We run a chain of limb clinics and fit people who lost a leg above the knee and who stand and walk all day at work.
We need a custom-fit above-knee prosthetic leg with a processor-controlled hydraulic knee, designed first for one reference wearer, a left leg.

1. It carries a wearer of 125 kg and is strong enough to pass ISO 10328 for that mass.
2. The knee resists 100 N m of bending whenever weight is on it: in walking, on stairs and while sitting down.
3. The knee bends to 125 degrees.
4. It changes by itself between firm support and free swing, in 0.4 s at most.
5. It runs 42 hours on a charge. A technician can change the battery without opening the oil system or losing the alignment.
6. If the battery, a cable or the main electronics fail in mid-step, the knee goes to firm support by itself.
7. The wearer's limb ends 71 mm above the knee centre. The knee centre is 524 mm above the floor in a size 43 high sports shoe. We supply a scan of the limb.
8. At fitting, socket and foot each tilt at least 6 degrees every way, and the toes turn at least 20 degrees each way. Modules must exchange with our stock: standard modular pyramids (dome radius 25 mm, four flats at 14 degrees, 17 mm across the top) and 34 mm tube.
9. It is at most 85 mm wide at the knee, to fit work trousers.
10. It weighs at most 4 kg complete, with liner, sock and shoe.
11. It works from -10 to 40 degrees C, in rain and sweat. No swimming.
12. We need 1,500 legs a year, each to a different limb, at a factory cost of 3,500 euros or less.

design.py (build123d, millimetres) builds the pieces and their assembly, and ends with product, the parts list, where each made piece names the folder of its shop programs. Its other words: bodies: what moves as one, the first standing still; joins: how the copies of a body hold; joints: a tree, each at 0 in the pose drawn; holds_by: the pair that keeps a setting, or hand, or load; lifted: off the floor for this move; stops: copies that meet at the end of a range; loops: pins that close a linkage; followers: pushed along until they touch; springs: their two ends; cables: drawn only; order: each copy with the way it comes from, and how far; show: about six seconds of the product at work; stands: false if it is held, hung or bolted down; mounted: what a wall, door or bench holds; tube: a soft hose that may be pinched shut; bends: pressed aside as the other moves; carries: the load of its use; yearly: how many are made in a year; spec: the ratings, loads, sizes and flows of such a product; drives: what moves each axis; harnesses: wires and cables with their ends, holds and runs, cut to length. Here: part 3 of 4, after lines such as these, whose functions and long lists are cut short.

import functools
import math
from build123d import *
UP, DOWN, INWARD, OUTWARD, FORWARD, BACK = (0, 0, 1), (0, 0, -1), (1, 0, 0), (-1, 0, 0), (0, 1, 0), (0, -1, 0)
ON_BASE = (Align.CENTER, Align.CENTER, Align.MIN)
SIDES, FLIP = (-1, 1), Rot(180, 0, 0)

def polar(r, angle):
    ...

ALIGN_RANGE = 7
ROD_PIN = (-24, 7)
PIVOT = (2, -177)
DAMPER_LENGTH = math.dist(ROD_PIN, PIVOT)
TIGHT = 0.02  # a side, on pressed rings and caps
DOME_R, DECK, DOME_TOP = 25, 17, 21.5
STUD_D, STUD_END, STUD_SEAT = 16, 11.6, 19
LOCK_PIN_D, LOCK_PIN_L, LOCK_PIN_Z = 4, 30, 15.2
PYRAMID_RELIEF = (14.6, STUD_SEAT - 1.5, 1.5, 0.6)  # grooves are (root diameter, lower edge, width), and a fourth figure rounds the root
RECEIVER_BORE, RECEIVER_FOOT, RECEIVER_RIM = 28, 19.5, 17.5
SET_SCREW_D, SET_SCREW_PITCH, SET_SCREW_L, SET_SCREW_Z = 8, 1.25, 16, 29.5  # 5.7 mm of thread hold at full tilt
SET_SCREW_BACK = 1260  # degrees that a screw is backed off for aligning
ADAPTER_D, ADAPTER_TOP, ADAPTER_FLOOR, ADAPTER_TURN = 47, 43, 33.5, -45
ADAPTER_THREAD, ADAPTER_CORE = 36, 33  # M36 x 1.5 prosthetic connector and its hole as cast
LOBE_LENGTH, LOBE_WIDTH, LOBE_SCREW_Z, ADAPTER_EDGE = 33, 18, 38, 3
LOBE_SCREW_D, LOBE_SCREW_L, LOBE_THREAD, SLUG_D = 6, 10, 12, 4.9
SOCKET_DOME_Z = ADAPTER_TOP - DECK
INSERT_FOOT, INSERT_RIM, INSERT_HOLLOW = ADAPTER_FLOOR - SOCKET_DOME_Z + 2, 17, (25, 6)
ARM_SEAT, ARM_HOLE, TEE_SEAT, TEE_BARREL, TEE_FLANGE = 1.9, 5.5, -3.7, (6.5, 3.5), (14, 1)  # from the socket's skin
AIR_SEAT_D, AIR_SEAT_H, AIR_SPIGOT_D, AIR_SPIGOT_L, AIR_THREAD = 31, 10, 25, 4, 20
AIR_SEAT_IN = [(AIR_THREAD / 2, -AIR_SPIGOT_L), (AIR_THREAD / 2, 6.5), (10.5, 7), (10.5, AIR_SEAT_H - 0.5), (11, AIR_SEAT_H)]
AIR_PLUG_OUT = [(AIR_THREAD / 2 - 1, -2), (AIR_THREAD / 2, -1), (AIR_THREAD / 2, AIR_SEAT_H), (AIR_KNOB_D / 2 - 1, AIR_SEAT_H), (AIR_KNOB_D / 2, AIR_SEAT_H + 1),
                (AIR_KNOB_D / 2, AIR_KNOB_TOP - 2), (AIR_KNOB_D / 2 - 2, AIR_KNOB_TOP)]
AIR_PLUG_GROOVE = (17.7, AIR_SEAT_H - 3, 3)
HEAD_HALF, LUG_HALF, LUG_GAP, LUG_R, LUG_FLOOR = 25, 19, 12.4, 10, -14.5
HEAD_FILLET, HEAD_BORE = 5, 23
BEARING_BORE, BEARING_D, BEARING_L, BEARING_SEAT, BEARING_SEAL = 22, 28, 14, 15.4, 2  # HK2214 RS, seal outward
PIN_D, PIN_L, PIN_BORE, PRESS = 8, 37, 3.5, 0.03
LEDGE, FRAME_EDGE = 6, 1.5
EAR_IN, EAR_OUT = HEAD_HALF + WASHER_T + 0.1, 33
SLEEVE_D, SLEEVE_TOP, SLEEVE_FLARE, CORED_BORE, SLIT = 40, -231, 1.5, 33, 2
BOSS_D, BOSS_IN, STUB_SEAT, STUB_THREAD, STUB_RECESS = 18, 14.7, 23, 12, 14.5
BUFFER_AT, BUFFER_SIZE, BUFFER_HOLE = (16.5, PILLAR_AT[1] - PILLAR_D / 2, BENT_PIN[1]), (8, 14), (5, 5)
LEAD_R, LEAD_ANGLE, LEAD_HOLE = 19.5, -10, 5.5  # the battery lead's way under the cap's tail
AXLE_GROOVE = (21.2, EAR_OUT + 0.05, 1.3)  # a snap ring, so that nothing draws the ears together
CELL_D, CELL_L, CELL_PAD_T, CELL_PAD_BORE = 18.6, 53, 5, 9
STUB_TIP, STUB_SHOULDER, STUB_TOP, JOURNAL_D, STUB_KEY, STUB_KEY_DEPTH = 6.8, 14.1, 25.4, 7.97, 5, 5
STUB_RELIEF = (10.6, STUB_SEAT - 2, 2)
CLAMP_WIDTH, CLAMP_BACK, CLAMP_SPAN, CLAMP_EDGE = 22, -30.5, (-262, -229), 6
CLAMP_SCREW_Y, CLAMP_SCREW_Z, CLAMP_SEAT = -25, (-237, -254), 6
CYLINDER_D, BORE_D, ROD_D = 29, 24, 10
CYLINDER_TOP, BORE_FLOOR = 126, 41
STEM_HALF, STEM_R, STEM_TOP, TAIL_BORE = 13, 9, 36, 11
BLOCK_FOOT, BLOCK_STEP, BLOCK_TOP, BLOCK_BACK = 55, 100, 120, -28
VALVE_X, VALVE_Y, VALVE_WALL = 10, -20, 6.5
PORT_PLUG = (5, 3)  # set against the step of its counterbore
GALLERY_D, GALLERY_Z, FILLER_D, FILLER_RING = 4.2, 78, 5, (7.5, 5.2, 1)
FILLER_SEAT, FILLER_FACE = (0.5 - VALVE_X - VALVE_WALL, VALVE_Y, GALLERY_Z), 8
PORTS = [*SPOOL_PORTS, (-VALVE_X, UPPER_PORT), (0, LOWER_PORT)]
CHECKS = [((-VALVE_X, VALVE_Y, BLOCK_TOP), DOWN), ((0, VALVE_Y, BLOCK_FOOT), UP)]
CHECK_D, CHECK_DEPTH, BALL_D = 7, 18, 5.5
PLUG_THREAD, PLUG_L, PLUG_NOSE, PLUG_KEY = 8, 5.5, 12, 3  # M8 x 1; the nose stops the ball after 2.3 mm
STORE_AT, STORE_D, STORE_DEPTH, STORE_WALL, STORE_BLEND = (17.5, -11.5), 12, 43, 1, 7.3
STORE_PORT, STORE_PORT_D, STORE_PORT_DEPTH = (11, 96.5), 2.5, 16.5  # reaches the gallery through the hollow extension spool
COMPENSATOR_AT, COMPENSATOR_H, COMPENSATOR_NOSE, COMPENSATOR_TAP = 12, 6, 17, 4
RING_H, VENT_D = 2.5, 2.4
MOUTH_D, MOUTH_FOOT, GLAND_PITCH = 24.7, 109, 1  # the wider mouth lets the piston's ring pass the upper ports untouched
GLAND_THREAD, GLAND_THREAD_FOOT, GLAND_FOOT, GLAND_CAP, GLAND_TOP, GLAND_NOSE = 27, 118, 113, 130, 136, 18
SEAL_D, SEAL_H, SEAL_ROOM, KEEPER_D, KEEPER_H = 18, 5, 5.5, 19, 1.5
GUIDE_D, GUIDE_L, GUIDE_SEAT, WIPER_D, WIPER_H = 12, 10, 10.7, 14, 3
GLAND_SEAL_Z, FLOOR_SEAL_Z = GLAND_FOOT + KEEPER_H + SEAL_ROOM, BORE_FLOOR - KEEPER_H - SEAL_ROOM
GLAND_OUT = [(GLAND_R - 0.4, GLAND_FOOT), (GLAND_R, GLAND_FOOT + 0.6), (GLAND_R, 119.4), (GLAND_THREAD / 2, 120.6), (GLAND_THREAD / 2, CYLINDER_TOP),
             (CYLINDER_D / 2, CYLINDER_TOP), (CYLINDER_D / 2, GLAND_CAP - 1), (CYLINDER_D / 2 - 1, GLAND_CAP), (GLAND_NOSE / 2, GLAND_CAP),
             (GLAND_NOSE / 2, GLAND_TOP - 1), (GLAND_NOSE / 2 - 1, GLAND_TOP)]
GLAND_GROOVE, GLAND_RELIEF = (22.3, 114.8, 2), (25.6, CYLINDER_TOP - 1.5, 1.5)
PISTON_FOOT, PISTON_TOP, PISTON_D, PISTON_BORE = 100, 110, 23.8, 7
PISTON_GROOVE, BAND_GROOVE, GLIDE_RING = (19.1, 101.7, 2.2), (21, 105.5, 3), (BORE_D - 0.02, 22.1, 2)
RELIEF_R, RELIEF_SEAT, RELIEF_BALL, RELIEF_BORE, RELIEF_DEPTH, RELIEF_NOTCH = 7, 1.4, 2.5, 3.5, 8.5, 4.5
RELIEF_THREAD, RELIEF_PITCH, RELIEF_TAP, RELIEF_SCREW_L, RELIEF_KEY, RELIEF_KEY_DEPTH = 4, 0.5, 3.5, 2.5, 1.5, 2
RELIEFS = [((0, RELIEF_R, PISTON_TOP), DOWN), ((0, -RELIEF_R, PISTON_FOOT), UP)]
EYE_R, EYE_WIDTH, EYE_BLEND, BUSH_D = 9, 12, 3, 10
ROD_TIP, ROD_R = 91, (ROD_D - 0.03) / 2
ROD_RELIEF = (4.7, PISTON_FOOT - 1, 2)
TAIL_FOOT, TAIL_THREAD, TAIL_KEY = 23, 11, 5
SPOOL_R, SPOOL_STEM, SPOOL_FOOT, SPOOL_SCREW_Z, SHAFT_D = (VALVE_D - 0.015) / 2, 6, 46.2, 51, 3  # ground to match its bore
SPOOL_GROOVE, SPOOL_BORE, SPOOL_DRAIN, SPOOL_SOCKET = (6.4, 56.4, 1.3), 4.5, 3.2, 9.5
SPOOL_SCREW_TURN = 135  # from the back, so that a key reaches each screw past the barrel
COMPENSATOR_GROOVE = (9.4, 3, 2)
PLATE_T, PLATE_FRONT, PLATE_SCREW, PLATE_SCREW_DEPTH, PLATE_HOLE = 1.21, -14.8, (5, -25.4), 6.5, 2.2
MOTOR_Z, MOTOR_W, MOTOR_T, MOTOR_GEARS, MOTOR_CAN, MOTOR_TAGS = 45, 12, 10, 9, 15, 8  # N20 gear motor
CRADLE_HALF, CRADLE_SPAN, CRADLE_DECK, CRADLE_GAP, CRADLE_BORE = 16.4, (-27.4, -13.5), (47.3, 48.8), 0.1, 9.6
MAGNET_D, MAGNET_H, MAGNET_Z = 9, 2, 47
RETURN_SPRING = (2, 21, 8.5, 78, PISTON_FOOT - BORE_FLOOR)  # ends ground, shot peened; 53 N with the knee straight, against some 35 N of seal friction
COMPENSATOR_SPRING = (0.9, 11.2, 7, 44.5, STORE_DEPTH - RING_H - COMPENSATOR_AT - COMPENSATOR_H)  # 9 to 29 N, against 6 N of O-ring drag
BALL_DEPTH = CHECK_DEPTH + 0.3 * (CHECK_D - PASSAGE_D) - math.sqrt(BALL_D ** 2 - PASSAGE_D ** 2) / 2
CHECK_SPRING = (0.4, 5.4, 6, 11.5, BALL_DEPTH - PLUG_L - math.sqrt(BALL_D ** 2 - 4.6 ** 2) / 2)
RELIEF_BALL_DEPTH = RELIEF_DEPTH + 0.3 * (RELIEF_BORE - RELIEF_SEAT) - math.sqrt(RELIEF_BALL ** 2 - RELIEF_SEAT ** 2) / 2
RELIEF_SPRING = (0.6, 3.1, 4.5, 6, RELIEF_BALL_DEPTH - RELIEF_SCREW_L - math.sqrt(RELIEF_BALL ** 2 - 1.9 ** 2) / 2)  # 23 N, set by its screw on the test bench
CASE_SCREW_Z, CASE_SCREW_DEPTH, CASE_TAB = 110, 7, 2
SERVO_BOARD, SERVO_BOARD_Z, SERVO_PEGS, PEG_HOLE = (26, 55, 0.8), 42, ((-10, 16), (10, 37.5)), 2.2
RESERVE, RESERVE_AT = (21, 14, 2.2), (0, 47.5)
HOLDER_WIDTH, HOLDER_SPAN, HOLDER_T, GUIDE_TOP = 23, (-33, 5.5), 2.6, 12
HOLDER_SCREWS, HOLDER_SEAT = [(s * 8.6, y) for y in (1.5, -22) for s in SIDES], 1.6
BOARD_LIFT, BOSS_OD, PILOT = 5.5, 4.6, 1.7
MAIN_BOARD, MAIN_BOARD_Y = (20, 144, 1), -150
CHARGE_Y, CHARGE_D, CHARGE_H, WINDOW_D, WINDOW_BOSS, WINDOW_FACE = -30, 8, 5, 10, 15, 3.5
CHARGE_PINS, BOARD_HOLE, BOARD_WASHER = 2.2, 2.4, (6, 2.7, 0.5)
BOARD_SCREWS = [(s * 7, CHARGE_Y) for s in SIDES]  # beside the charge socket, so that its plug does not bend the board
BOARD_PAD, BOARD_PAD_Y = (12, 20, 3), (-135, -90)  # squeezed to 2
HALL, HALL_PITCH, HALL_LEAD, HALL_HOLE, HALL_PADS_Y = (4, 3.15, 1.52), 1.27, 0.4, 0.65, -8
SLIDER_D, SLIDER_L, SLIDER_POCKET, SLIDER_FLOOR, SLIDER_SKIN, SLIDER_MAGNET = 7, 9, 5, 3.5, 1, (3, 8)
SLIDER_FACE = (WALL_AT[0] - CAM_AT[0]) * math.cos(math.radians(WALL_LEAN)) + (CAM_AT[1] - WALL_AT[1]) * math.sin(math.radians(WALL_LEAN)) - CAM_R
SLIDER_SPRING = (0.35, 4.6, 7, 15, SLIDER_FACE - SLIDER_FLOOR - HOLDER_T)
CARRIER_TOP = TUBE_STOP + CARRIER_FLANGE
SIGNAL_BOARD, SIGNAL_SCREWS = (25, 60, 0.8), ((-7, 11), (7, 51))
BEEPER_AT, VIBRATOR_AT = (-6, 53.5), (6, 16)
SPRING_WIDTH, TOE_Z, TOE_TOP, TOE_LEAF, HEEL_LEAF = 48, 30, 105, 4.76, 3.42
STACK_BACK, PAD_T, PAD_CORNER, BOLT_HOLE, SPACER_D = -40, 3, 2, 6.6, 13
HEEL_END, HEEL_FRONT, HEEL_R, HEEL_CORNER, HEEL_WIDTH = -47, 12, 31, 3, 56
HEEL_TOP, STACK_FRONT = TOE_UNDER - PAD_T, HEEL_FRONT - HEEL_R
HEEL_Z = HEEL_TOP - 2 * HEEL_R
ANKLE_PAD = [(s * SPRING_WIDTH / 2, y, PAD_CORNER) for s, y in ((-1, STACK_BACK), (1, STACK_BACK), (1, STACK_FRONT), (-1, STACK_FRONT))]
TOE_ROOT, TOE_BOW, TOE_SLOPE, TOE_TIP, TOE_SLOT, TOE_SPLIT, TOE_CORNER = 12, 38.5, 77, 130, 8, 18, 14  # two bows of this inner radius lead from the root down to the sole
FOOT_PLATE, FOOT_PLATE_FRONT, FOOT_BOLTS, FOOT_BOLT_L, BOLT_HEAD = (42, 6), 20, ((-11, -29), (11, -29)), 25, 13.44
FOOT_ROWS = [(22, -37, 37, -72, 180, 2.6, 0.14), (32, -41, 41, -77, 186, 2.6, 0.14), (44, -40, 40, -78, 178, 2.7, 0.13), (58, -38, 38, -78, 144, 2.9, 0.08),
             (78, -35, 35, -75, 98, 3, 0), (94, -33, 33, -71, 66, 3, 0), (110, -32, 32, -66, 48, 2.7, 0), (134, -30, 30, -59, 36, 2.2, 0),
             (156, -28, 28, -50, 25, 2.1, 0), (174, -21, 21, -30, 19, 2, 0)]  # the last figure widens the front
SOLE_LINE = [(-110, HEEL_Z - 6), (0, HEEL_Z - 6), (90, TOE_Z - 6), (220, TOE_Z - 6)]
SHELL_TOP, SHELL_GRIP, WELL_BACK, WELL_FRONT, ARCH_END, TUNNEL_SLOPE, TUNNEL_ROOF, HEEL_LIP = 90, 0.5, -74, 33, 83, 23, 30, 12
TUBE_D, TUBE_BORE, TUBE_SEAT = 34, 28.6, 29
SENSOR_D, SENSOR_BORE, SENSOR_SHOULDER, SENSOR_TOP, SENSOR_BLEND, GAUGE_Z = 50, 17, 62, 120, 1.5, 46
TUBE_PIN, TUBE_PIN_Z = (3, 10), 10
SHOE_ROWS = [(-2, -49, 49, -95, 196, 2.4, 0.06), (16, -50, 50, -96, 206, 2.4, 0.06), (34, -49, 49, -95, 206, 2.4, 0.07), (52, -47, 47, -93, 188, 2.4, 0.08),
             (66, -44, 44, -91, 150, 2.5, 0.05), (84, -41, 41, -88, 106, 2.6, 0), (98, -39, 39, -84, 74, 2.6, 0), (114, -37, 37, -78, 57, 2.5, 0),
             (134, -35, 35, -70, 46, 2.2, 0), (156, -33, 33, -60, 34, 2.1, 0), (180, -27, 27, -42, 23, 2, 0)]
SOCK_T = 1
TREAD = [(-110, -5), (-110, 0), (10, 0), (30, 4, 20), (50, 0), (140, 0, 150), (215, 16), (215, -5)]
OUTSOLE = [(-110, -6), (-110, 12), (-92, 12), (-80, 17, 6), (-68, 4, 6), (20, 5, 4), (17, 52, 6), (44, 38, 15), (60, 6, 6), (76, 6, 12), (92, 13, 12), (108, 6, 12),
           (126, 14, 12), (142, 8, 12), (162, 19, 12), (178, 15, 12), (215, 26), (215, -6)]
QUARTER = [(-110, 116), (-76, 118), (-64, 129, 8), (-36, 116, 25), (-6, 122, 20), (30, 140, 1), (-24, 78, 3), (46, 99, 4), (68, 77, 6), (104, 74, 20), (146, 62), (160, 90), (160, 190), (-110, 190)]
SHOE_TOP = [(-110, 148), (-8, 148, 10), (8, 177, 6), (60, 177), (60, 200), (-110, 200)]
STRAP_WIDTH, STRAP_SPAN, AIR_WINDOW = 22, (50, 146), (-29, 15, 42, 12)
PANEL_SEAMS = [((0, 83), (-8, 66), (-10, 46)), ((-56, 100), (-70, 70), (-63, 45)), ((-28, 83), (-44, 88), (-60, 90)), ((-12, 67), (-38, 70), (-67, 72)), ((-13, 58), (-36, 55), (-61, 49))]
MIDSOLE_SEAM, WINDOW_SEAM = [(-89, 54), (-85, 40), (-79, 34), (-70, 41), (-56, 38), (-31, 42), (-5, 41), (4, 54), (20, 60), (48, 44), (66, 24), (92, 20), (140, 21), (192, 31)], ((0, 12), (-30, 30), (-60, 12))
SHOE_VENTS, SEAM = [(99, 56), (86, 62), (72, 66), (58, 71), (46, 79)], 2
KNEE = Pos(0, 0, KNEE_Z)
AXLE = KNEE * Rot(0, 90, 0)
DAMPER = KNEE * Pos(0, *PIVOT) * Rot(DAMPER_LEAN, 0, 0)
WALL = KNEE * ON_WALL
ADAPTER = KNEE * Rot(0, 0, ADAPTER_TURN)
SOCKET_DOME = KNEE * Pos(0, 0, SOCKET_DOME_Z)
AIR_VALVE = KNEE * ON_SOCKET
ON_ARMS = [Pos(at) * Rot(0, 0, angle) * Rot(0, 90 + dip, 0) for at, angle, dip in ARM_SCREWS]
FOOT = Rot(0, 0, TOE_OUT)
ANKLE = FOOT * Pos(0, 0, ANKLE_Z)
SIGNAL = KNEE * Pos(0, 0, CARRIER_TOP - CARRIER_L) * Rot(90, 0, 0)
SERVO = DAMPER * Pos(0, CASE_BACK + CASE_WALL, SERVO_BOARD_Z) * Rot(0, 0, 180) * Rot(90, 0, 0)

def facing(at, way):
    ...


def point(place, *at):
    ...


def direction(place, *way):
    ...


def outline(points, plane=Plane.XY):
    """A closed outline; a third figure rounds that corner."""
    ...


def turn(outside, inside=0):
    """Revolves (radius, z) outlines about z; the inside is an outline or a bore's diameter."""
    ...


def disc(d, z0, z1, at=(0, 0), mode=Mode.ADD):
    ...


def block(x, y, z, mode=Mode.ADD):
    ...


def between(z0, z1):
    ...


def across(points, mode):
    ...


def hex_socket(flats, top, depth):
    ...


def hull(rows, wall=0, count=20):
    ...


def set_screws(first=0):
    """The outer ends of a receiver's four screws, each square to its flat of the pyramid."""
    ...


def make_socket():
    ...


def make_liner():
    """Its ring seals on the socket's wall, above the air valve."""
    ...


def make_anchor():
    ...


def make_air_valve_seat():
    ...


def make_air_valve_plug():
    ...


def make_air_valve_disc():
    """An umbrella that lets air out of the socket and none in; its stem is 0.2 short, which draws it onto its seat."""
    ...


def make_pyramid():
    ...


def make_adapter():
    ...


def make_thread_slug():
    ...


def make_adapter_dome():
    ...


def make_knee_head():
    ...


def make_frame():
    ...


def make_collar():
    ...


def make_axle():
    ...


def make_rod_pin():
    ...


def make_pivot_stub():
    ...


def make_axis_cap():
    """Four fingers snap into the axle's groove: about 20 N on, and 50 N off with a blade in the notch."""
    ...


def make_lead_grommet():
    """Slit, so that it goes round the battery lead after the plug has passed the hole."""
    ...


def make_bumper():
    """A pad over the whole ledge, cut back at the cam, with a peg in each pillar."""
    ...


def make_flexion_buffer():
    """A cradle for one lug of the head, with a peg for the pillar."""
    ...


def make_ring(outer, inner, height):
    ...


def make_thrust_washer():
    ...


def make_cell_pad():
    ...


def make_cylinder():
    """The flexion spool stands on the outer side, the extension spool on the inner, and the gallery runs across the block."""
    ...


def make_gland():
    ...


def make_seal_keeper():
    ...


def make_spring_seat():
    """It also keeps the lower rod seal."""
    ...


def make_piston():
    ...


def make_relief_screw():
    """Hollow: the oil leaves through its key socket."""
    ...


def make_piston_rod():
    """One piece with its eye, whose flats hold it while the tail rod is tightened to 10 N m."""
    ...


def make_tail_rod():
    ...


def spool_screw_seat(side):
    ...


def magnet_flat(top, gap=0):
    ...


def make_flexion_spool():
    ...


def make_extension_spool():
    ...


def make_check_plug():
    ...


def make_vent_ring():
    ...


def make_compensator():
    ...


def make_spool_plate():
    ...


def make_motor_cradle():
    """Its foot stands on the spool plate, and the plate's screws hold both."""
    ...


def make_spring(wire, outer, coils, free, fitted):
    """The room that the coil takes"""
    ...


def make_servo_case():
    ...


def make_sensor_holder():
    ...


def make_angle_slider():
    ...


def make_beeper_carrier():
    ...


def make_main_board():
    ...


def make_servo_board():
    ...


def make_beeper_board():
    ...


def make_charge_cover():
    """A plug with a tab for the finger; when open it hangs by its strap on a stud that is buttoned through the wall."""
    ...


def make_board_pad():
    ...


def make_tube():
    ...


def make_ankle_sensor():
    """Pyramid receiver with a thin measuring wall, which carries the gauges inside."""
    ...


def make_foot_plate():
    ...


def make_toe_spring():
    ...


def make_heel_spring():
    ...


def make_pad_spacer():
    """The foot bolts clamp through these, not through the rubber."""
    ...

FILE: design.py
def make_ankle_pad():
    with BuildPart() as pad:
        extrude(outline(ANKLE_PAD), PAD_T)
        for at in FOOT_BOLTS:
            disc(SPACER_D, 0, PAD_T, at, Mode.SUBTRACT)
    return pad.part


@functools.cache
def foot_form(grown):
    with BuildPart() as form:
        add(hull(FOOT_ROWS, -grown, 24))
        extrude(outline([(y, z - grown) for y, z in SOLE_LINE] + [(220, 0), (-110, 0)], Plane.YZ), 70, both=True, mode=Mode.SUBTRACT)
    return form.part


def shell_well():
    top, lip = SHELL_TOP + 25, HEEL_END + HEEL_LIP
    lean = (top - HEEL_Z) * math.tan(math.radians(TUNNEL_SLOPE + 1))
    with BuildPart() as well:
        for back, front, width in ((HEEL_END, HEEL_FRONT, HEEL_WIDTH), (WELL_BACK, WELL_FRONT, SPRING_WIDTH)):
            side = [(lip, HEEL_Z), (front, HEEL_Z), (front + lean, top), (back, top), (lip, HEEL_Z + 2 * HEEL_LIP)]
            extrude(outline(side, Plane.YZ), width / 2 - SHELL_GRIP, both=True)
    return well.part


def shell_heel_slot():
    """Takes the heel spring's end under a square ledge; it is cored from both sides."""
    lip = HEEL_END + HEEL_LIP
    with BuildPart() as slot:
        across([(HEEL_END, HEEL_Z, 1), (lip, HEEL_Z), (lip, HEEL_Z + HEEL_LEAF), (HEEL_END, HEEL_Z + HEEL_LEAF, 1)], Mode.ADD)
    return slot.part


def shell_tunnel():
    """Room for the toe spring; its core leaves up and back through the ankle opening."""
    (run, rise), (arch_run, arch_rise) = polar(130, TUNNEL_ROOF), polar(65, TUNNEL_SLOPE - 1)
    tip = TOE_Z + TOE_LEAF
    side = [(ARCH_END - arch_run, TOE_Z + arch_rise), (ARCH_END, TOE_Z), (TOE_TIP, TOE_Z), (TOE_TIP, tip), (TOE_TIP - run, tip + rise)]
    half = SPRING_WIDTH / 2 - SHELL_GRIP
    with BuildPart() as tunnel:
        extrude(outline(side, Plane.YZ), half, both=True)
        extrude(outline([(-half, 0), (half, 0), (half, TOE_TIP, TOE_CORNER), (-half, TOE_TIP, TOE_CORNER)]), 120, mode=Mode.INTERSECT)
    return tunnel.part


def make_foot_shell():
    with BuildPart() as shell:
        add(foot_form(0))
        between(0, SHELL_TOP)
        add(shell_well(), mode=Mode.SUBTRACT)
        add(shell_tunnel(), mode=Mode.SUBTRACT)
        add(shell_heel_slot(), mode=Mode.SUBTRACT)
    return shell.part


# ---- Bought: sock and shoe
def make_sock():
    with BuildPart() as sock:
        add(foot_form(SOCK_T))
        between(0, FOOT_ROWS[-1][0] - 1)
        add(foot_form(0), mode=Mode.SUBTRACT)
    return sock.part


@functools.cache
def shoe_form(grown=0):
    return hull(SHOE_ROWS, -grown, 24)


def outsole_reach():
    with BuildPart() as reach:
        across(OUTSOLE, Mode.ADD)
        extrude(outline([(-14, 10), (14, 10), (0, 48, 3)], Plane.XZ.offset(86)), 20)
    return reach.part


def make_shoe_sole():
    with BuildPart() as sole:
        add(shoe_form(1))
        add(outsole_reach(), mode=Mode.INTERSECT)
        across(TREAD, Mode.SUBTRACT)
        add(foot_form(SOCK_T), mode=Mode.SUBTRACT)
    return sole.part


def make_shoe_upper():
    with BuildPart() as seams:
        with BuildSketch(Plane.YZ):
            for arc in (*PANEL_SEAMS, WINDOW_SEAM):
                SlotArc(Edge.make_three_point_arc(*arc), SEAM)
            with BuildLine(mode=Mode.PRIVATE) as midsole:
                FilletPolyline(*MIDSOLE_SEAM, radius=5)
            SlotArc(midsole.wire(), SEAM)
            with Locations(*SHOE_VENTS):
                Circle(SEAM * 0.75)
        extrude(amount=60, both=True)
        add(shoe_form(-1), mode=Mode.SUBTRACT)
    with BuildPart() as windows:
        with BuildSketch(Plane.YZ):
            with Locations(AIR_WINDOW[:2]):
                SlotOverall(*AIR_WINDOW[2:])
        extrude(amount=60, both=True)
        add(shoe_form(-4), mode=Mode.SUBTRACT)
    with BuildPart() as upper:
        add(shoe_form())
        add(outsole_reach(), mode=Mode.SUBTRACT)
        across(QUARTER, Mode.SUBTRACT)
        add(foot_form(SOCK_T), mode=Mode.SUBTRACT)
        add(seams.part, mode=Mode.SUBTRACT)
        add(windows.part, mode=Mode.SUBTRACT)
    return upper.part


def make_shoe_tongue():
    """Padded collar and tongue."""
    with BuildPart() as tongue:
        add(shoe_form(-1))
        across(QUARTER, Mode.INTERSECT)
        across(SHOE_TOP, Mode.SUBTRACT)
        between(0, FOOT_ROWS[-1][0] - 0.5)
        add(foot_form(SOCK_T), mode=Mode.SUBTRACT)
    return tongue.part


def make_shoe_strap():
    half, (low, high) = STRAP_WIDTH / 2, STRAP_SPAN
    with BuildPart() as strap:
        add(shoe_form(2))
        extrude(outline([(0, low), (half, low + 8), (half, high), (-half, high), (-half, low + 8)], Plane.XZ), 120, mode=Mode.INTERSECT)
        with BuildSketch(Plane.YZ):  # pull loop
            with Locations((-77, high - 8)):
                Ellipse(10, 17)
                Ellipse(8, 15, mode=Mode.SUBTRACT)
        extrude(amount=half - 1, both=True)
        add(shoe_form(), mode=Mode.SUBTRACT)
    return strap.part


# ---- Bought: standard parts and units
def make_cap_screw(d, length, head, key):
    with BuildPart() as screw:
        turn([(0.38 * d, -length), (d / 2, 0.12 * d - length), (d / 2, 0), (head / 2, 0), (head / 2, 0.9 * d), (head / 2 - 0.08 * d, d)])
        hex_socket(key, d, 0.55 * d)
    return screw.part


def make_set_screw(d, length, key):
    with BuildPart() as screw:
        edge = min(0.12 * d, 0.6)
        turn([(d / 2 - edge, -length), (d / 2, edge - length), (d / 2, 0)])
        hex_socket(key, 0, 0.39 * length)
    return screw.part


def make_case_screw():
    with BuildPart() as screw:
        turn([(1.15, -6), (1.5, -5.64), (1.5, 0), (2.85, 0), (2.85, 0.3), (2.3, 1.1), (1.3, 1.65)])
        hex_socket(2, 1.65, 1.1)
    return screw.part


def make_button_screw():
    with BuildPart() as screw:
        turn([(1.9, -6), (2.5, -5.4), (2.5, 0), (4.75, 0), (4.75, 0.4), (4.3, 1.15, 2), (1.9, 2.75)])
        hex_socket(3, 2.75, 1.8)
    return screw.part


def make_tee_nut():
    with BuildPart() as nut:
        disc(TEE_BARREL[0], 0, TEE_BARREL[1])
        disc(TEE_FLANGE[0], -TEE_FLANGE[1], 0)
        Cylinder(2.5, 20, mode=Mode.SUBTRACT)
    return nut.part


def make_spring_pin(d, length):
    wall = d / 5
    with BuildPart() as pin:
        with Locations((0, 0, -length / 2)):
            Cylinder(d / 2, length)
            chamfer(pin.edges().filter_by(GeomType.CIRCLE), wall, wall / 2)
            Cylinder(d / 2 - wall, length, mode=Mode.SUBTRACT)
        with Locations((0, -d / 2, -length / 2)):
            Box(0.12 * d, d, length, mode=Mode.SUBTRACT)
    return pin.part


def make_axle_ring():
    root, _, width = AXLE_GROOVE
    with BuildPart() as ring:
        add(make_ring(root + 3.5, root, width - 0.1))
        block((0, root), (-1.5, 1.5), (0, width), Mode.SUBTRACT)
    return ring.part


def make_foot_bolt():
    with BuildPart() as bolt:
        turn([(2.4, -FOOT_BOLT_L), (3, 0.6 - FOOT_BOLT_L), (3, 3 - BOLT_HEAD / 2), (BOLT_HEAD / 2, 0)])
        hex_socket(4, 0, 2.6)
    return bolt.part


def make_foot_nut():
    with BuildPart() as nut:
        with BuildSketch():
            RegularPolygon(5, 6, major_radius=False)
        extrude(amount=7)
        revolve(outline([(3, 0), (4.9, 0), (6, 0.8), (6, 4.4), (4.9, 5.2), (4.7, 5.2), (4, 7), (3, 7)], Plane.XZ), Axis.Z, mode=Mode.INTERSECT)
    return nut.part

def make_tapping_screw(length):
    with BuildPart() as screw:
        turn([(0.2, -length), (1.1, 1.76 - length), (1.1, 0), (2.1, 0), (2.1, 1.06), (1.4, 1.83)])
        with Locations((0, 0, 1.83)):
            Box(2.2, 0.5, 2, mode=Mode.SUBTRACT)
            Box(0.5, 2.2, 2, mode=Mode.SUBTRACT)
    return screw.part


def make_o_ring(bore, cord):
    with BuildPart() as ring:
        Torus((bore + cord) / 2, cord / 2)
    return ring.part


def make_bearing_cup():
    with BuildPart() as cup:
        disc(BEARING_D, 0, BEARING_L)
        fillet(cup.edges().filter_by(GeomType.CIRCLE), 0.8)
        disc(BEARING_D - 2, 1, BEARING_L - BEARING_SEAL - 1, mode=Mode.SUBTRACT)
        disc(BEARING_BORE + 0.8, 0, BEARING_L - 1, mode=Mode.SUBTRACT)
        disc(BEARING_BORE + 0.04, 0, BEARING_L, mode=Mode.SUBTRACT)  # the seal's lip
    return cup.part


def make_bearing_needles():
    length = BEARING_L - BEARING_SEAL
    with BuildPart() as needles:
        disc(BEARING_BORE + 3, 1.1, length - 1.1)
        disc(BEARING_BORE + 1.2, 0, length, mode=Mode.SUBTRACT)
        with Locations((0, 0, length / 2)), PolarLocations(BEARING_BORE / 2 + 1, 29):
            Cylinder(0.99, length - 3.4)
    return needles.part


def make_flanged_bush():
    with BuildPart() as bush:
        turn([(BUSH_D / 2 - 0.2, -6.5), (BUSH_D / 2, -5.9), (BUSH_D / 2, 0), (7.5, 0), (7.5, 1)], [(4, -6.5), (4, 0.4), (4.6, 1)])
    return bush.part


def make_rod_seal():
    r, out = ROD_D / 2, SEAL_D / 2
    with BuildPart() as seal:
        turn([(out - 0.3, 0), (out - 0.1, 0.3), (out - 0.2, 2), (out, 4.1), (out - 0.5, SEAL_H), (out - 1.2, SEAL_H), (out - 2, 2.8)],
             [(r + 0.3, 0), (r + 0.1, 0.3), (r + 0.2, 2), (r, 4.1), (r + 0.5, SEAL_H), (r + 1.2, SEAL_H)])
    return seal.part


def make_guide_band():
    root, _, width = BAND_GROOVE
    with BuildPart() as band:
        add(make_ring(BORE_D - 0.04, root, width))
        block((0, BORE_D), (-0.5, 0.5), (0, width), Mode.SUBTRACT)
    return band.part


def make_expander_plug(d, length):
    """As set: its ball has swelled the sleeve into the bore."""
    r = d / 2 + 2 * TIGHT
    with BuildPart() as plug:
        turn([(r - 0.3, -length), (r, 0.3 - length), (r, 0)])
        disc(0.7 * d, -0.2 * d, 0, mode=Mode.SUBTRACT)
    return plug.part


def make_ball(d):
    with BuildPart() as ball:
        Sphere(d / 2)
    return ball.part


def make_gear_motor():
    end = -MOTOR_GEARS - MOTOR_CAN
    with BuildPart() as motor:
        disc(MOTOR_W, end, -MOTOR_GEARS)
        Box(MOTOR_T, MOTOR_W, 60, mode=Mode.INTERSECT)
        block((-MOTOR_T / 2, MOTOR_T / 2), (-MOTOR_W / 2, MOTOR_W / 2), (-MOTOR_GEARS, 0))
        disc(4, 0, 0.8)
        disc(SHAFT_D + 0.02, -4.6, 1, mode=Mode.SUBTRACT)
        disc(7.4, -4.6, -1.6, mode=Mode.SUBTRACT)
        disc(5, end - 1, end)
        with Locations(*[(0, s * MOTOR_TAGS / 2, end - 1.5) for s in SIDES]):
            Box(1.8, 0.4, 3)
    return motor.part


def make_gear_motor_shaft():
    with BuildPart() as shaft:
        disc(SHAFT_D - 0.03, -4.5, 10)
        disc(7, -4.5, -1.7)
        block((-2, 2), (-2, -1), (1, 10), Mode.SUBTRACT)
    return shaft.part


def make_valve_magnet():
    with BuildPart() as bore:
        disc(SPOOL_STEM + 0.06, 0, MAGNET_H)
        magnet_flat(MAGNET_H, 0.03)
    with BuildPart() as magnet:
        disc(MAGNET_D, 0, MAGNET_H)
        add(bore.part, mode=Mode.SUBTRACT)
    return magnet.part


def make_reserve_capacitor():
    with BuildPart() as capacitor:
        Box(*RESERVE, align=ON_BASE)
        chamfer(capacitor.edges().group_by(Axis.Z)[-1], 0.8)
    return capacitor.part


def make_puck(d, height):
    with BuildPart() as puck:
        disc(d, 0, height)
        chamfer(puck.edges().filter_by(GeomType.CIRCLE), 0.2)
    return puck.part


def make_angle_sensor():
    """Its leads are bent up to the main board."""
    low, high, back = HALL[2] - 1, HALL[2] - 1 + HALL_LEAD, HALL_PADS_Y - HALL_LEAD / 2
    with BuildPart() as sensor:
        with Locations((0, 0, 0.06)):
            Box(*HALL, align=ON_BASE)
        with GridLocations(HALL_PITCH, 0, 3, 1):
            block((-HALL_LEAD / 2, HALL_LEAD / 2), (back, 0), (low, high))
            block((-HALL_LEAD / 2, HALL_LEAD / 2), (back, back + HALL_LEAD), (low, BOARD_LIFT + MAIN_BOARD[2] + 0.5))
    return sensor.part


def make_beeper():
    with BuildPart() as beeper:
        Box(9, 9, 1.9, align=ON_BASE)
        disc(1.5, 1, 1.9, mode=Mode.SUBTRACT)
    return beeper.part


def make_charge_socket():
    with BuildPart() as socket:
        disc(CHARGE_D, 0, CHARGE_H)
        disc(CHARGE_D - 1.6, 1, CHARGE_H, mode=Mode.SUBTRACT)
        block((-0.5, 0.5), (2.4, 3.6), (1, CHARGE_H))
        with Locations((0, 0, 1)), GridLocations(CHARGE_PINS, CHARGE_PINS, 2, 2):
            Cylinder(0.3, 3, align=ON_BASE)
    return socket.part


def make_strain_gauge():
    with BuildPart() as gauge:
        disc(RECEIVER_BORE - 0.04, -5, 5)
        disc(RECEIVER_BORE - 1, -5, 5, mode=Mode.SUBTRACT)
        block((-3.5, 3.5), (0, 20), (-5, 5), Mode.INTERSECT)
    return gauge.part


def groove_middle(root, z, width):
    return Pos(0, 0, z + width / 2)


VALVES = [DAMPER * Pos(s * VALVE_X, VALVE_Y, 0) for s in SIDES]
COMPENSATOR = DAMPER * Pos(*STORE_AT, BLOCK_FOOT + STORE_DEPTH) * FLIP
PYRAMIDS = [SOCKET_DOME, KNEE, ANKLE]
SCREW_SEATS = [place * seat for place in PYRAMIDS for seat in set_screws()]

if __name__ == "__main__":
    set_screw, spool_screw, button_screw, tee_nut = make_set_screw(SET_SCREW_D, SET_SCREW_L, 4), make_set_screw(2, 2, 0.9), make_button_screw(), make_tee_nut()
    cup, needles, washer, cap, cell_pad = make_bearing_cup(), make_bearing_needles(), make_thrust_washer(), make_axis_cap(), make_cell_pad()
    stub, pivot_bush, clamp_screw = make_pivot_stub(), make_flanged_bush(), make_cap_screw(5, 16, 8.5, 4)
    rod_seal, guide, small_ring = make_rod_seal(), make_ring(GUIDE_D, ROD_D, GUIDE_L), make_o_ring(6, 1)
    ball, check_spring, check_plug, port_plug = make_ball(BALL_D), make_spring(*CHECK_SPRING), make_check_plug(), make_expander_plug(*PORT_PLUG)
    relief_ball, relief_spring, relief_screw = make_ball(RELIEF_BALL), make_spring(*RELIEF_SPRING), make_relief_screw()
    buffer, tube_pin, foot_nut = make_flexion_buffer(), make_spring_pin(*TUBE_PIN), make_foot_nut()
    motor, shaft, magnet = make_gear_motor(), make_gear_motor_shaft(), make_valve_magnet()
    plate_screw, board_screw, board_washer, board_pad = make_cap_screw(2, 12, 3.8, 1.5), make_tapping_screw(6.5), make_ring(*BOARD_WASHER), make_board_pad()
    ends = [KNEE * Rot(LEAD_ANGLE, 0, 0) * Plane((0, 0, 0), FORWARD, (s, 0, 0)).location for s in SIDES]
    checks, reliefs = ([DAMPER * facing(*valve) for valve in valves] for valves in (CHECKS, RELIEFS))
    assembly = Compound(children=[
        KNEE * make_socket(),  # Socket-1
        KNEE * make_liner(),  # Liner-1
        KNEE * make_anchor(),  # Anchor-1
        *[KNEE * arm * Pos(0, 0, TEE_SEAT) * tee_nut for arm in ON_ARMS],  # Tee nut
        *[KNEE * arm * Pos(0, 0, ARM_SEAT) * button_screw for arm in ON_ARMS],  # Arm screw
        AIR_VALVE * make_air_valve_seat(),  # Air valve seat-1
        AIR_VALVE * make_air_valve_plug(),  # Air valve plug-1
        AIR_VALVE * make_air_valve_disc(),  # Air valve disc-1
        AIR_VALVE * groove_middle(*AIR_PLUG_GROOVE) * make_o_ring(17, 2),  # Air valve O-ring-1
        ADAPTER * make_adapter(),  # Adapter-1
        SOCKET_DOME * make_adapter_dome(),  # Adapter dome-1
        ADAPTER * facing((ADAPTER_THREAD / 2, 0, LOBE_SCREW_Z), INWARD) * make_thread_slug(),  # Thread slug-1
        ADAPTER * facing((LOBE_LENGTH, 0, LOBE_SCREW_Z), INWARD) * make_set_screw(LOBE_SCREW_D, LOBE_SCREW_L, 3),  # Adapter screw-1
        KNEE * make_pyramid(),  # Pyramid-1
        KNEE * Plane((0, LUG_FLOOR, LOCK_PIN_Z), UP, BACK).location * make_spring_pin(LOCK_PIN_D, LOCK_PIN_L),  # Lock pin-1
        *[seat * set_screw for seat in SCREW_SEATS[:4]],  # Anchor screw
        *[seat * set_screw for seat in SCREW_SEATS[4:]],  # Set screw
        KNEE * make_knee_head(),  # Knee head-1
        *[end * Pos(0, 0, HEAD_HALF - BEARING_SEAT) * cup for end in ends],  # Bearing cup
        *[end * Pos(0, 0, HEAD_HALF - BEARING_SEAT) * needles for end in ends],  # Bearing needles
        KNEE * facing((0, *ROD_PIN), INWARD) * make_rod_pin(),  # Rod pin-1
        KNEE * make_frame(),  # Frame-1
        KNEE * make_collar(),  # Collar-1
        *[KNEE * facing((-CLAMP_SEAT, CLAMP_SCREW_Y, z), OUTWARD) * clamp_screw for z in CLAMP_SCREW_Z],  # Clamp screw
        AXLE * make_axle(),  # Axle-1
        AXLE * Pos(0, 0, AXLE_GROOVE[1]) * make_axle_ring(),  # Axle ring-1
        *[end * Pos(0, 0, HEAD_HALF) * washer for end in ends],  # Thrust washer
        AXLE * Pos(0, 0, -CELL_L / 2) * make_puck(CELL_D, CELL_L),  # Battery-1
        *[end * Pos(0, 0, CELL_L / 2) * cell_pad for end in ends],  # Cell pad
        ends[0] * Pos(LEAD_R, 0, EAR_OUT) * Rot(0, 0, 180) * make_lead_grommet(),  # Lead grommet-1
        *[end * Pos(0, 0, EAR_OUT) * cap for end in ends],  # Axis cap
        KNEE * Pos(0, 0, LEDGE) * make_bumper(),  # Bumper-1
        *[KNEE * Pos(s * BUFFER_AT[0], *BUFFER_AT[1:]) * Rot(90, 0, 0) * buffer for s in SIDES],  # Flexion buffer
        *[KNEE * facing((0, *PIVOT), (s, 0, 0)) * stub for s in SIDES],  # Pivot stub
        DAMPER * make_cylinder(),  # Cylinder-1
        *[DAMPER * facing((s * STEM_HALF, 0, 0), (s, 0, 0)) * pivot_bush for s in SIDES],  # Pivot bush
        DAMPER * make_gland(),  # Gland-1
        DAMPER * groove_middle(*GLAND_GROOVE) * make_o_ring(22, 1.5),  # Gland O-ring-1
        DAMPER * Pos(0, 0, GLAND_TOP - WIPER_H) * make_ring(WIPER_D, ROD_D, WIPER_H),  # Wiper-1
        *[DAMPER * Pos(0, 0, z) * guide for z in (FLOOR_SEAL_Z - GUIDE_L, GLAND_SEAL_Z)],  # Rod bush
        DAMPER * Pos(0, 0, FLOOR_SEAL_Z) * rod_seal,  # Rod seal-1
        DAMPER * Pos(0, 0, GLAND_SEAL_Z) * FLIP * rod_seal,  # Rod seal-2
        DAMPER * Pos(0, 0, BORE_FLOOR) * make_spring_seat(),  # Spring seat-1
        DAMPER * Pos(0, 0, GLAND_FOOT + KEEPER_H) * FLIP * make_seal_keeper(),  # Seal keeper-1
        DAMPER * make_piston(),  # Piston-1
        *[relief * Pos(0, 0, RELIEF_BALL_DEPTH) * relief_ball for relief in reliefs],  # Relief ball
        *[relief * Pos(0, 0, RELIEF_SCREW_L) * relief_spring for relief in reliefs],  # Relief spring
        *[relief * relief_screw for relief in reliefs],  # Relief screw
        DAMPER * groove_middle(*PISTON_GROOVE) * make_o_ring(19, 1.8),  # Piston O-ring-1
        DAMPER * groove_middle(*PISTON_GROOVE) * Pos(0, 0, -GLIDE_RING[2] / 2) * make_ring(*GLIDE_RING),  # Glide ring-1
        DAMPER * Pos(0, 0, BAND_GROOVE[1]) * make_guide_band(),  # Guide band-1
        DAMPER * make_piston_rod(),  # Piston rod-1
        DAMPER * make_tail_rod(),  # Tail rod-1
        DAMPER * facing((-EYE_WIDTH / 2, 0, DAMPER_LENGTH), INWARD) * make_ring(BUSH_D, PIN_D + 0.04, EYE_WIDTH),  # Eye bush-1
        DAMPER * Pos(0, 0, BORE_FLOOR) * make_spring(*RETURN_SPRING),  # Return spring-1
        VALVES[0] * make_flexion_spool(),  # Flexion spool-1
        VALVES[1] * make_extension_spool(),  # Extension spool-1
        *[valve * groove_middle(*SPOOL_GROOVE) * small_ring for valve in VALVES],  # Small O-ring
        COMPENSATOR * Pos(0, 0, COMPENSATOR_AT) * groove_middle(*COMPENSATOR_GROOVE) * make_o_ring(9, 1.5),  # Compensator O-ring-1
        COMPENSATOR * Pos(0, 0, COMPENSATOR_AT) * make_compensator(),  # Compensator-1
        COMPENSATOR * Pos(0, 0, COMPENSATOR_AT + COMPENSATOR_H) * make_spring(*COMPENSATOR_SPRING),  # Compensator spring-1
        COMPENSATOR * Pos(0, 0, STORE_DEPTH - RING_H) * make_vent_ring(),  # Vent ring-1
        DAMPER * Pos(0, 0, BLOCK_FOOT - PLATE_T) * make_spool_plate(),  # Spool plate-1
        DAMPER * make_motor_cradle(),  # Motor cradle-1
        *[DAMPER * Pos(s * PLATE_SCREW[0], PLATE_SCREW[1], CRADLE_DECK[0]) * FLIP * plate_screw for s in SIDES],  # Plate screw
        *[check * Pos(0, 0, BALL_DEPTH) * ball for check in checks],  # Check ball
        *[check * Pos(0, 0, PLUG_L) * check_spring for check in checks],  # Check spring
        *[check * check_plug for check in checks],  # Check plug
        *[DAMPER * facing((x, BLOCK_BACK, z), BACK) * port_plug for x, z in (*PORTS, STORE_PORT)],  # Port plug
        DAMPER * facing(FILLER_SEAT, OUTWARD) * make_ring(*FILLER_RING),  # Filler ring-1
        DAMPER * facing(FILLER_SEAT, OUTWARD) * Pos(0, 0, FILLER_RING[2]) * button_screw,  # Filler screw-1
        *[valve * Pos(0, 0, MAGNET_Z) * magnet for valve in VALVES],  # Valve magnet
        *[valve * spool_screw_seat(s) * spool_screw for s, valve in zip(SIDES, VALVES)],  # Spool screw
        *[valve * Pos(0, 0, MOTOR_Z) * motor for valve in VALVES],  # Valve motor
        *[valve * Pos(0, 0, MOTOR_Z) * Rot(0, 0, s * SPOOL_SCREW_TURN) * shaft for s, valve in zip(SIDES, VALVES)],  # Motor shaft
        DAMPER * make_servo_case(),  # Servo case-1
        SERVO * make_servo_board(),  # Servo board-1
        SERVO * Pos(*RESERVE_AT, SERVO_BOARD[2]) * make_reserve_capacitor(),  # Reserve capacitor-1
        DAMPER * facing((0, BLOCK_BACK - CASE_TAB, CASE_SCREW_Z), BACK) * make_case_screw(),  # Case screw-1
        WALL * make_sensor_holder(),  # Sensor holder-1
        WALL * Pos(0, 0, SLIDER_FACE - SLIDER_L) * make_angle_slider(),  # Angle slider-1
        WALL * Pos(0, 0, SLIDER_FACE - SLIDER_SKIN) * FLIP * make_puck(*SLIDER_MAGNET),  # Slider magnet-1
        WALL * make_angle_sensor(),  # Angle sensor-1
        WALL * Pos(0, 0, HOLDER_T) * make_spring(*SLIDER_SPRING),  # Slider spring-1
        *[WALL * Pos(x, y, -HOLDER_SEAT) * FLIP * board_screw for x, y in HOLDER_SCREWS],  # Holder screw
        WALL * Pos(0, MAIN_BOARD_Y, BOARD_LIFT) * make_main_board(),  # Main board-1
        *[WALL * Pos(x, y, BOARD_LIFT + MAIN_BOARD[2]) * board_washer for x, y in BOARD_SCREWS],  # Board washer
        *[WALL * Pos(x, y, BOARD_LIFT + MAIN_BOARD[2] + BOARD_WASHER[2]) * board_screw for x, y in BOARD_SCREWS],  # Board screw
        *[WALL * Pos(0, y, BOARD_LIFT + 0.5 - BOARD_PAD[2]) * board_pad for y in BOARD_PAD_Y],  # Board pad
        WALL * Pos(0, CHARGE_Y, BOARD_LIFT) * FLIP * make_charge_socket(),  # Charge socket-1
        WALL * Pos(0, CHARGE_Y, -WINDOW_FACE) * FLIP * make_charge_cover(),  # Charge cover-1
        KNEE * Pos(0, 0, CARRIER_TOP) * make_beeper_carrier(),  # Beeper carrier-1
        SIGNAL * make_beeper_board(),  # Beeper board-1
        *[SIGNAL * Pos(x, y, SIGNAL_BOARD[2]) * board_screw for x, y in SIGNAL_SCREWS],  # Board screw
        SIGNAL * Pos(*BEEPER_AT, SIGNAL_BOARD[2]) * make_beeper(),  # Beeper-1
        SIGNAL * Pos(*VIBRATOR_AT, SIGNAL_BOARD[2]) * make_puck(10, 3.4),  # Vibrator-1
        ANKLE * Pos(0, 0, SENSOR_SHOULDER) * make_tube(),  # Tube-1
        ANKLE * make_ankle_sensor(),  # Ankle sensor-1
        *[ANKLE * facing((s * (TUBE_D / 2 - 0.2), 0, SENSOR_SHOULDER + TUBE_PIN_Z), (s, 0, 0)) * tube_pin for s in SIDES],  # Tube pin
        *[ANKLE * Pos(0, 0, GAUGE_Z) * Rot(0, 0, angle) * make_strain_gauge() for angle in (0, 180)],  # Strain gauge
        ANKLE * make_foot_plate(),  # Foot plate-1
        *[ANKLE * Pos(x, y, DECK) * make_foot_bolt() for x, y in FOOT_BOLTS],  # Foot bolt
        FOOT * make_toe_spring(),  # Toe spring-1
        FOOT * Pos(0, 0, HEEL_TOP) * make_ankle_pad(),  # Ankle pad-1
        *[FOOT * Pos(x, y, HEEL_TOP) * make_pad_spacer() for x, y in FOOT_BOLTS],  # Pad spacer
        FOOT * make_heel_spring(),  # Heel spring-1
        *[FOOT * Pos(x, y, HEEL_TOP - HEEL_LEAF) * FLIP * foot_nut for x, y in FOOT_BOLTS],  # Foot nut
        FOOT * make_foot_shell(),  # Foot shell-1
        FOOT * make_sock(),  # Sock-1
        FOOT * make_shoe_upper(),  # Shoe upper-1
        FOOT * make_shoe_sole(),  # Shoe sole-1
        FOOT * make_shoe_tongue(),  # Shoe tongue-1
        FOOT * make_shoe_strap(),  # Shoe strap-1
    ])


def copies(name, *numbers):
    return [f"{name}-{n}" for n in numbers or (1, 2)]


def thread(male, d, pitch, a, b):
    """A thread between two points, or between two heights on the z axis."""
    a, b = ([0, 0, p] if isinstance(p, (int, float)) else list(p) for p in (a, b))
    return {"male": male, "d": d, "pitch": pitch, "from": a, "to": b}


def receiver_threads(first=0, lift=0):
    seats = [Pos(0, 0, lift) * seat for seat in set_screws(first)]
    return [thread(False, SET_SCREW_D, SET_SCREW_PITCH, point(seat, 0, 0, 0), point(seat, 0, 0, -10)) for seat in seats]


def made(material, finish, *threads, **more):
    return {"material": material, "finish": finish, **({"threads": list(threads)} if threads else {}), **more}


def bought(name, material, finish, grams, **more):
    return {"bought": name, "material": material, "finish": finish, "grams": grams, **more}


def put(names, way=None, travel=40, **more):
    return {"put": [names] if isinstance(names, str) else names, **({"from": list(way), "travel": travel} if way else {}), **more}


def both_sides(name, travel=30):
    return [put(f"{name}-1", OUTWARD, travel), put(f"{name}-2", INWARD, travel)]


def scaled(way, length):
    return [v * length for v in way]


ALLOY, HARD_STEEL, FREE_STEEL, LEAF_STEEL = "aluminium 7075-T6", "stainless steel 420", "stainless steel 303", "alloy steel 42CrMo4"
SHOE, BEARING, MOTOR = "high sports shoe, left, size 43", "sealed drawn cup needle bearing HK2214 RS, 22 x 28 x 14, greased", "valve servomotor 12 x 10 with closed 250:1 spur gearhead, 3 V, 60 rpm, 0.045 N m"
MADE = {
    "Socket": made("PA12", "#454c4b paint"),
    "Anchor": made(HARD_STEEL, "stainless steel", *receiver_threads(lift=SOCKET_DOME_Z)),
    "Air valve seat": made("ABS", "#dc9f4e plastic", thread(False, AIR_THREAD, 1.5, -AIR_SPIGOT_L, AIR_SEAT_IN[1][1])),
    "Air valve plug": made("acetal (POM)", "#dc9f4e plastic", thread(True, AIR_THREAD, 1.5, AIR_PLUG_OUT[0][1], AIR_PLUG_GROOVE[1])),
    "Air valve disc": made("silicone", "#d08c3c rubber"),
    "Adapter": made(HARD_STEEL, "#17151b paint", *receiver_threads(-ADAPTER_TURN), thread(False, ADAPTER_THREAD, 1.5, ADAPTER_TOP, ADAPTER_FLOOR),
                    thread(False, LOBE_SCREW_D, 1, (LOBE_LENGTH, 0, LOBE_SCREW_Z), (LOBE_LENGTH - LOBE_THREAD, 0, LOBE_SCREW_Z))),
    "Thread slug": made("brass C360", "brass"),
    "Adapter dome": made(HARD_STEEL, "stainless steel", thread(True, ADAPTER_THREAD, 1.5, INSERT_FOOT, DECK)),
    "Pyramid": made(HARD_STEEL, "stainless steel", thread(True, STUD_D, 1, STUD_END, PYRAMID_RELIEF[1])),
    "Knee head": made(ALLOY, "#1b82c4 anodised aluminium", thread(False, STUD_D, 1, DOME_TOP, HEAD_BORE / 2)),
    "Rod pin": made(HARD_STEEL, "stainless steel"),
    "Frame": made("aluminium A356-T6", "#b4b5ae paint", *[thread(False, STUB_THREAD, 1, (s * STUB_SEAT, *PIVOT), (s * BOSS_IN, *PIVOT)) for s in SIDES]),
    "Collar": made(ALLOY, "#23488f anodised aluminium", *[thread(False, 5, 0.8, (SLIT / 2, CLAMP_SCREW_Y, z), (CLAMP_WIDTH / 2, CLAMP_SCREW_Y, z)) for z in CLAMP_SCREW_Z]),
    "Axle": made("case-hardening steel 16MnCr5", "blackened steel"),
    "Thrust washer": made("acetal (POM)", "black plastic"),
    "Cell pad": made("foam", "dark grey foam"),
    "Axis cap": made("acetal (POM)", "#27477c plastic"),
    "Lead grommet": made("TPU", "black rubber"),
    "Bumper": made("TPU", "black rubber"),
    "Flexion buffer": made("TPU", "black rubber"),
    "Pivot stub": made(HARD_STEEL, "stainless steel", thread(True, STUB_THREAD, 1, STUB_SHOULDER, STUB_RELIEF[1])),
    "Cylinder": made(ALLOY, "aluminium", thread(False, GLAND_THREAD, GLAND_PITCH, CYLINDER_TOP, GLAND_THREAD_FOOT),
                     *[thread(False, 2, 0.4, (s * PLATE_SCREW[0], PLATE_SCREW[1], BLOCK_FOOT), (s * PLATE_SCREW[0], PLATE_SCREW[1], BLOCK_FOOT + 5.5)) for s in SIDES],
                     *[thread(False, PLUG_THREAD, 1, mouth, point(facing(mouth, way), 0, 0, PLUG_L)) for mouth, way in CHECKS],
                     thread(False, FILLER_D, 0.8, FILLER_SEAT, (-VALVE_X, VALVE_Y, GALLERY_Z)),
                     thread(False, 3, 0.5, (0, BLOCK_BACK, CASE_SCREW_Z), (0, BLOCK_BACK + CASE_SCREW_DEPTH - 1, CASE_SCREW_Z))),
    "Gland": made(ALLOY, "aluminium", thread(True, GLAND_THREAD, GLAND_PITCH, GLAND_OUT[3][1], GLAND_RELIEF[1])),
    "Seal keeper": made(ALLOY, "aluminium"),
    "Spring seat": made(FREE_STEEL, "stainless steel"),
    "Piston": made(ALLOY, "aluminium", *[thread(False, RELIEF_THREAD, RELIEF_PITCH, mouth, point(facing(mouth, way), 0, 0, RELIEF_TAP)) for mouth, way in RELIEFS]),
    "Relief spring": made("spring steel", "steel"),
    "Relief screw": made(FREE_STEEL, "stainless steel", thread(True, RELIEF_THREAD, RELIEF_PITCH, 0, RELIEF_SCREW_L)),
    "Piston rod": made("alloy steel 42CrMo4", "chrome", thread(True, 6, 1, ROD_TIP, ROD_RELIEF[1])),
    "Tail rod": made("alloy steel 42CrMo4", "chrome", thread(False, 6, 1, PISTON_FOOT, PISTON_FOOT - TAIL_THREAD)),
    "Return spring": made("spring steel", "steel"),
    **{f"{name} spool": made(HARD_STEEL, "stainless steel", thread(False, 2, 0.4, point(spool_screw_seat(s), 0, 0, 0), point(spool_screw_seat(s), 0, 0, -1.5)))
       for name, s in zip(("Flexion", "Extension"), SIDES)},
    "Compensator": made("brass C360", "brass", thread(False, 2, 0.4, COMPENSATOR_NOSE, COMPENSATOR_NOSE - COMPENSATOR_TAP)),
    "Compensator spring": made("stainless spring steel 301", "stainless steel"),
    "Spool plate": made("stainless steel 304", "stainless steel"),
    "Motor cradle": made(ALLOY, "aluminium"),
    "Check spring": made("stainless steel 304", "stainless steel"),
    "Check plug": made(FREE_STEEL, "stainless steel", thread(True, PLUG_THREAD, 1, 0, PLUG_L)),
    "Vent ring": made(ALLOY, "aluminium"),
    "Servo case": made("ABS", "#cfd0c6 plastic"),
    "Servo board": made("FR4", "green"),
    "Sensor holder": made("ABS", "black plastic"),
    "Angle slider": made("acetal (POM)", "white plastic"),
    "Slider spring": made("stainless steel 304", "stainless steel"),
    "Main board": made("FR4", "green"),
    "Board pad": made("foam", "dark grey foam"),
    "Charge cover": made("silicone", "#27477c rubber"),
    "Beeper carrier": made("ABS", "black plastic"),
    "Beeper board": made("FR4", "green"),
    "Tube": made(ALLOY, "aluminium"),
    "Ankle sensor": made(ALLOY, "aluminium", *receiver_threads()),
    "Foot plate": made(HARD_STEEL, "stainless steel"),
    "Toe spring": made(LEAF_STEEL, "#17151b paint"),
    "Pad spacer": made(ALLOY, "aluminium"),
    "Ankle pad": made("rubber NR", "black rubber"),
    "Heel spring": made(LEAF_STEEL, "#17151b paint"),
    "Foot shell": made("foam", "#d9a77c foam"),
}
BOUGHT = {
    "Liner": bought("silicone suction liner for the thigh, 3 mm, with sealing ring", "silicone", "light grey rubber", 390),
    "Air valve O-ring": {"bought": "ORING 17x2"},
    "Adapter screw": {"bought": "ISO4026 M6x10"},
    "Arm screw": {"bought": "ISO7380 M5x6"},
    "Tee nut": bought("round-base tee nut M5 x 3.5 without prongs, flange 14", "stainless steel 304", "stainless steel", 1.4, threads=[thread(False, 5, 0.8, TEE_BARREL[1], -TEE_FLANGE[1])]),
    "Anchor screw": {"bought": "ISO4026 M8x16"},
    "Set screw": {"bought": "ISO4026 M8x16"},
    "Lock pin": bought("slotted spring pin ISO 8752 4 x 30, heavy duty, 11.24 kN", "spring steel", "oiled spring steel", 1.8),
    "Tube pin": bought("slotted spring pin ISO 8752 3 x 10, heavy duty, 6.32 kN", "spring steel", "oiled spring steel", 0.33),
    "Axle ring": bought("flat snap ring (circlip) for a 22 mm shaft, 1.75 x 1.2, groove 21.2 x 1.3", "spring steel", "blackened steel", 1.1, flexible=True),
    "Bearing cup": bought(BEARING, "case-hardened sheet steel", "bright steel", 10),
    "Bearing needles": bought(BEARING, "bearing steel 100Cr6", "bright steel", 7),
    "Clamp screw": {"bought": "ISO4762 M5x16"},
    "Battery": bought("lithium-ion cell 18500, 3.7 V 2000 mAh, with protection circuit, thermistor and leads", "lithium-ion cell", "#e4e0cf plastic", 36),
    "Pivot bush": bought("flanged composite bush 8 x 10 x 7.5, flange 15", "mild steel strip with sintered bronze and PTFE lining", "tin-plated steel", 2.3),
    "Rod bush": bought("wrapped composite bush 10 x 12 x 10", "mild steel strip with sintered bronze and PTFE lining", "tin-plated steel", 2.6),
    "Eye bush": bought("wrapped composite bush 8 x 10 x 12", "mild steel strip with sintered bronze and PTFE lining", "tin-plated steel", 2.5),
    "Gland O-ring": {"bought": "ORING 22x1.5", "material": "rubber NBR"},
    "Piston O-ring": {"bought": "ORING 19x1.8", "material": "rubber NBR"},

    "Glide ring": bought("piston glide ring 24 x 22.1 x 2, bronze-filled PTFE, 400 bar", "PTFE", "brown plastic", 0.4, flexible=True),
    "Small O-ring": {"bought": "ORING 6x1", "material": "rubber NBR"},
    "Compensator O-ring": {"bought": "ORING 9x1.5", "material": "rubber NBR"},
    "Wiper": bought("rod wiper 10 x 14 x 3, metal-cased NBR", "rubber NBR", "black rubber", 0.6),
    "Rod seal": bought("hydraulic rod seal 10 x 18 x 5, polyurethane u-cup, 400 bar", "polyurethane 93 shore a", "blue", 0.84),
    "Guide band": bought("split piston guide band 24 x 21 x 3", "PTFE", "brown plastic", 0.9, flexible=True),
    "Check ball": {"bought": "BALL 5.5"},
    "Relief ball": {"bought": "BALL 2.5"},
    "Port plug": bought("expander sealing plug 5 x 3, 350 bar", "stainless steel", "stainless steel", 0.4),
    "Filler screw": {"bought": "ISO7380 M5x6"},
    "Filler ring": bought("flat sealing ring DIN 7603 5 x 7.5 x 1, copper, for M5", "copper", "copper", 0.2),
    "Plate screw": {"bought": "ISO4762 M2x12"},
    "Spool screw": {"bought": "ISO4026 M2x2"},
    "Valve magnet": bought("encoder ring magnet 9 x 6 x 2 with D bore, magnetised across its flat, neodymium", "neodymium", "nickel", 0.5),
    "Reserve capacitor": bought("flat supercapacitor 220 mF 4.2 V, 0.3 ohm, 21 x 14 x 2.2", "aluminium laminate", "aluminium", 0.9),
    "Valve motor": bought(MOTOR, "steel", "zinc steel", 8.5),
    "Motor shaft": bought(MOTOR, "steel", "steel", 1.5),
    "Case screw": {"bought": "ISO7380 M3x6"},
    "Slider magnet": {"bought": "MAGNET 3x8"},
    "Angle sensor": bought("linear Hall sensor DRV5055A4, TO-92, 169 mT", "epoxy", "black plastic", 0.1),
    "Holder screw": {"bought": "TAPPING 2.2x6.5"},
    "Board screw": {"bought": "TAPPING 2.2x6.5"},
    "Board washer": {"bought": "ISO7089 M2.5"},
    "Charge socket": bought("keyed 4-pole circular board socket 8 x 5, 30 V 2 A", "PBT-GF30", "black plastic", 0.5),
    "Beeper": bought("piezo sounder 9 x 9, 4 kHz, surface mount", "PPS-GF40", "black plastic", 0.2),
    "Vibrator": bought("coin vibration unit 10 x 3.4, 3 V 70 mA, surface mount", "steel", "nickel", 1.2),
    "Strain gauge": bought("foil strain gauge half bridge, 2 x 1000 ohm, with leads and cover", "polyimide", "#c77a1e plastic", 0.1),
    "Foot bolt": {"bought": "ISO10642 M6x25"},
    "Foot nut": {"bought": "ISO7040 M6"},
    "Sock": bought("ankle sock", "fabric", "black fabric", 25),
    "Shoe upper": bought(SHOE, "leather", "#f2f2f0 leather", 230),
    "Shoe sole": bought(SHOE, "rubber", "black rubber", 210),
    "Shoe tongue": bought(SHOE, "fabric", "#1b2333 fabric", 35),
    "Shoe strap": bought(SHOE, "fabric", "black fabric", 5),
}

ALONG_ROD, DOWN_ROD, BEHIND_ROD, BEFORE_ROD = (direction(DAMPER, *way) for way in (UP, DOWN, BACK, FORWARD))
OFF_WALL, THROUGH_WALL, UP_WALL = direction(WALL, *UP), direction(WALL, *DOWN), direction(WALL, *FORWARD)
OUT_OF_SOCKET = direction(AIR_VALVE, *UP)
SCREW_NAMES = copies("Anchor screw", *range(1, 5)) + copies("Set screw", *range(1, 9))
RECEIVER_BODIES, PYRAMID_PIECES = ("socket", "adapter", "tube"), ("Adapter dome-1", "Pyramid-1", "Foot plate-1")
SHOE_PIECES = ["Shoe upper-1", "Shoe sole-1", "Shoe tongue-1", "Shoe strap-1"]
PORT_PLUGS = copies("Port plug", 1, 2, 3, 4, 5)


def alignment(k, name, on, moves):
    """A receiver tilts on its dome once its four screws are backed off. Its turn is only the play that it then has, not a setting"""
    return {"name": name, "type": "ball", "on": on, "moves": moves, "at": point(PYRAMIDS[k], 0, 0, 0), "axis": UP,
            "range": {way: [-ALIGN_RANGE, ALIGN_RANGE] for way in ("tilt", "lean", "turn")},
            "after": {f"set screw {4 * k + n}": SET_SCREW_BACK for n in (1, 2, 3, 4)}, "holds_by": [SCREW_NAMES[4 * k], PYRAMID_PIECES[k]]}


def tighten(k):
    return [put(SCREW_NAMES[n], direction(SCREW_SEATS[n], *UP), 20) for n in range(4 * k, 4 * k + 4)]


def lace(*points):
    ways = [b - a for a, b in zip(map(Vector, points[:1] + points[:-1]), map(Vector, points[1:] + points[-1:]))]
    return {"d": 4, "finish": "black fabric", "through": [["foot", point(FOOT, *p), direction(FOOT, *w.normalized())] for p, w in zip(points, ways)]}


def in_knee(*at):
    return point(KNEE, *at)


def link(a, b, *wires):
    return [[net, f"{a}.{pin}", f"{b}.{pin}", f"AWG30 flex {colour}", amps] for pin, (net, colour, amps) in enumerate(wires, 1)]


def motor_tags(s):
    at = (s * (VALVE_X - 0.9), VALVE_Y, MOTOR_Z - MOTOR_GEARS - MOTOR_CAN - 2.4)
    return {"on": f"Valve motor-{(3 + s) // 2}", "by": "solder", "at": point(DAMPER, *at), "out": (-s, 0, 0), "row": BEHIND_ROD, "pitch": MOTOR_TAGS}
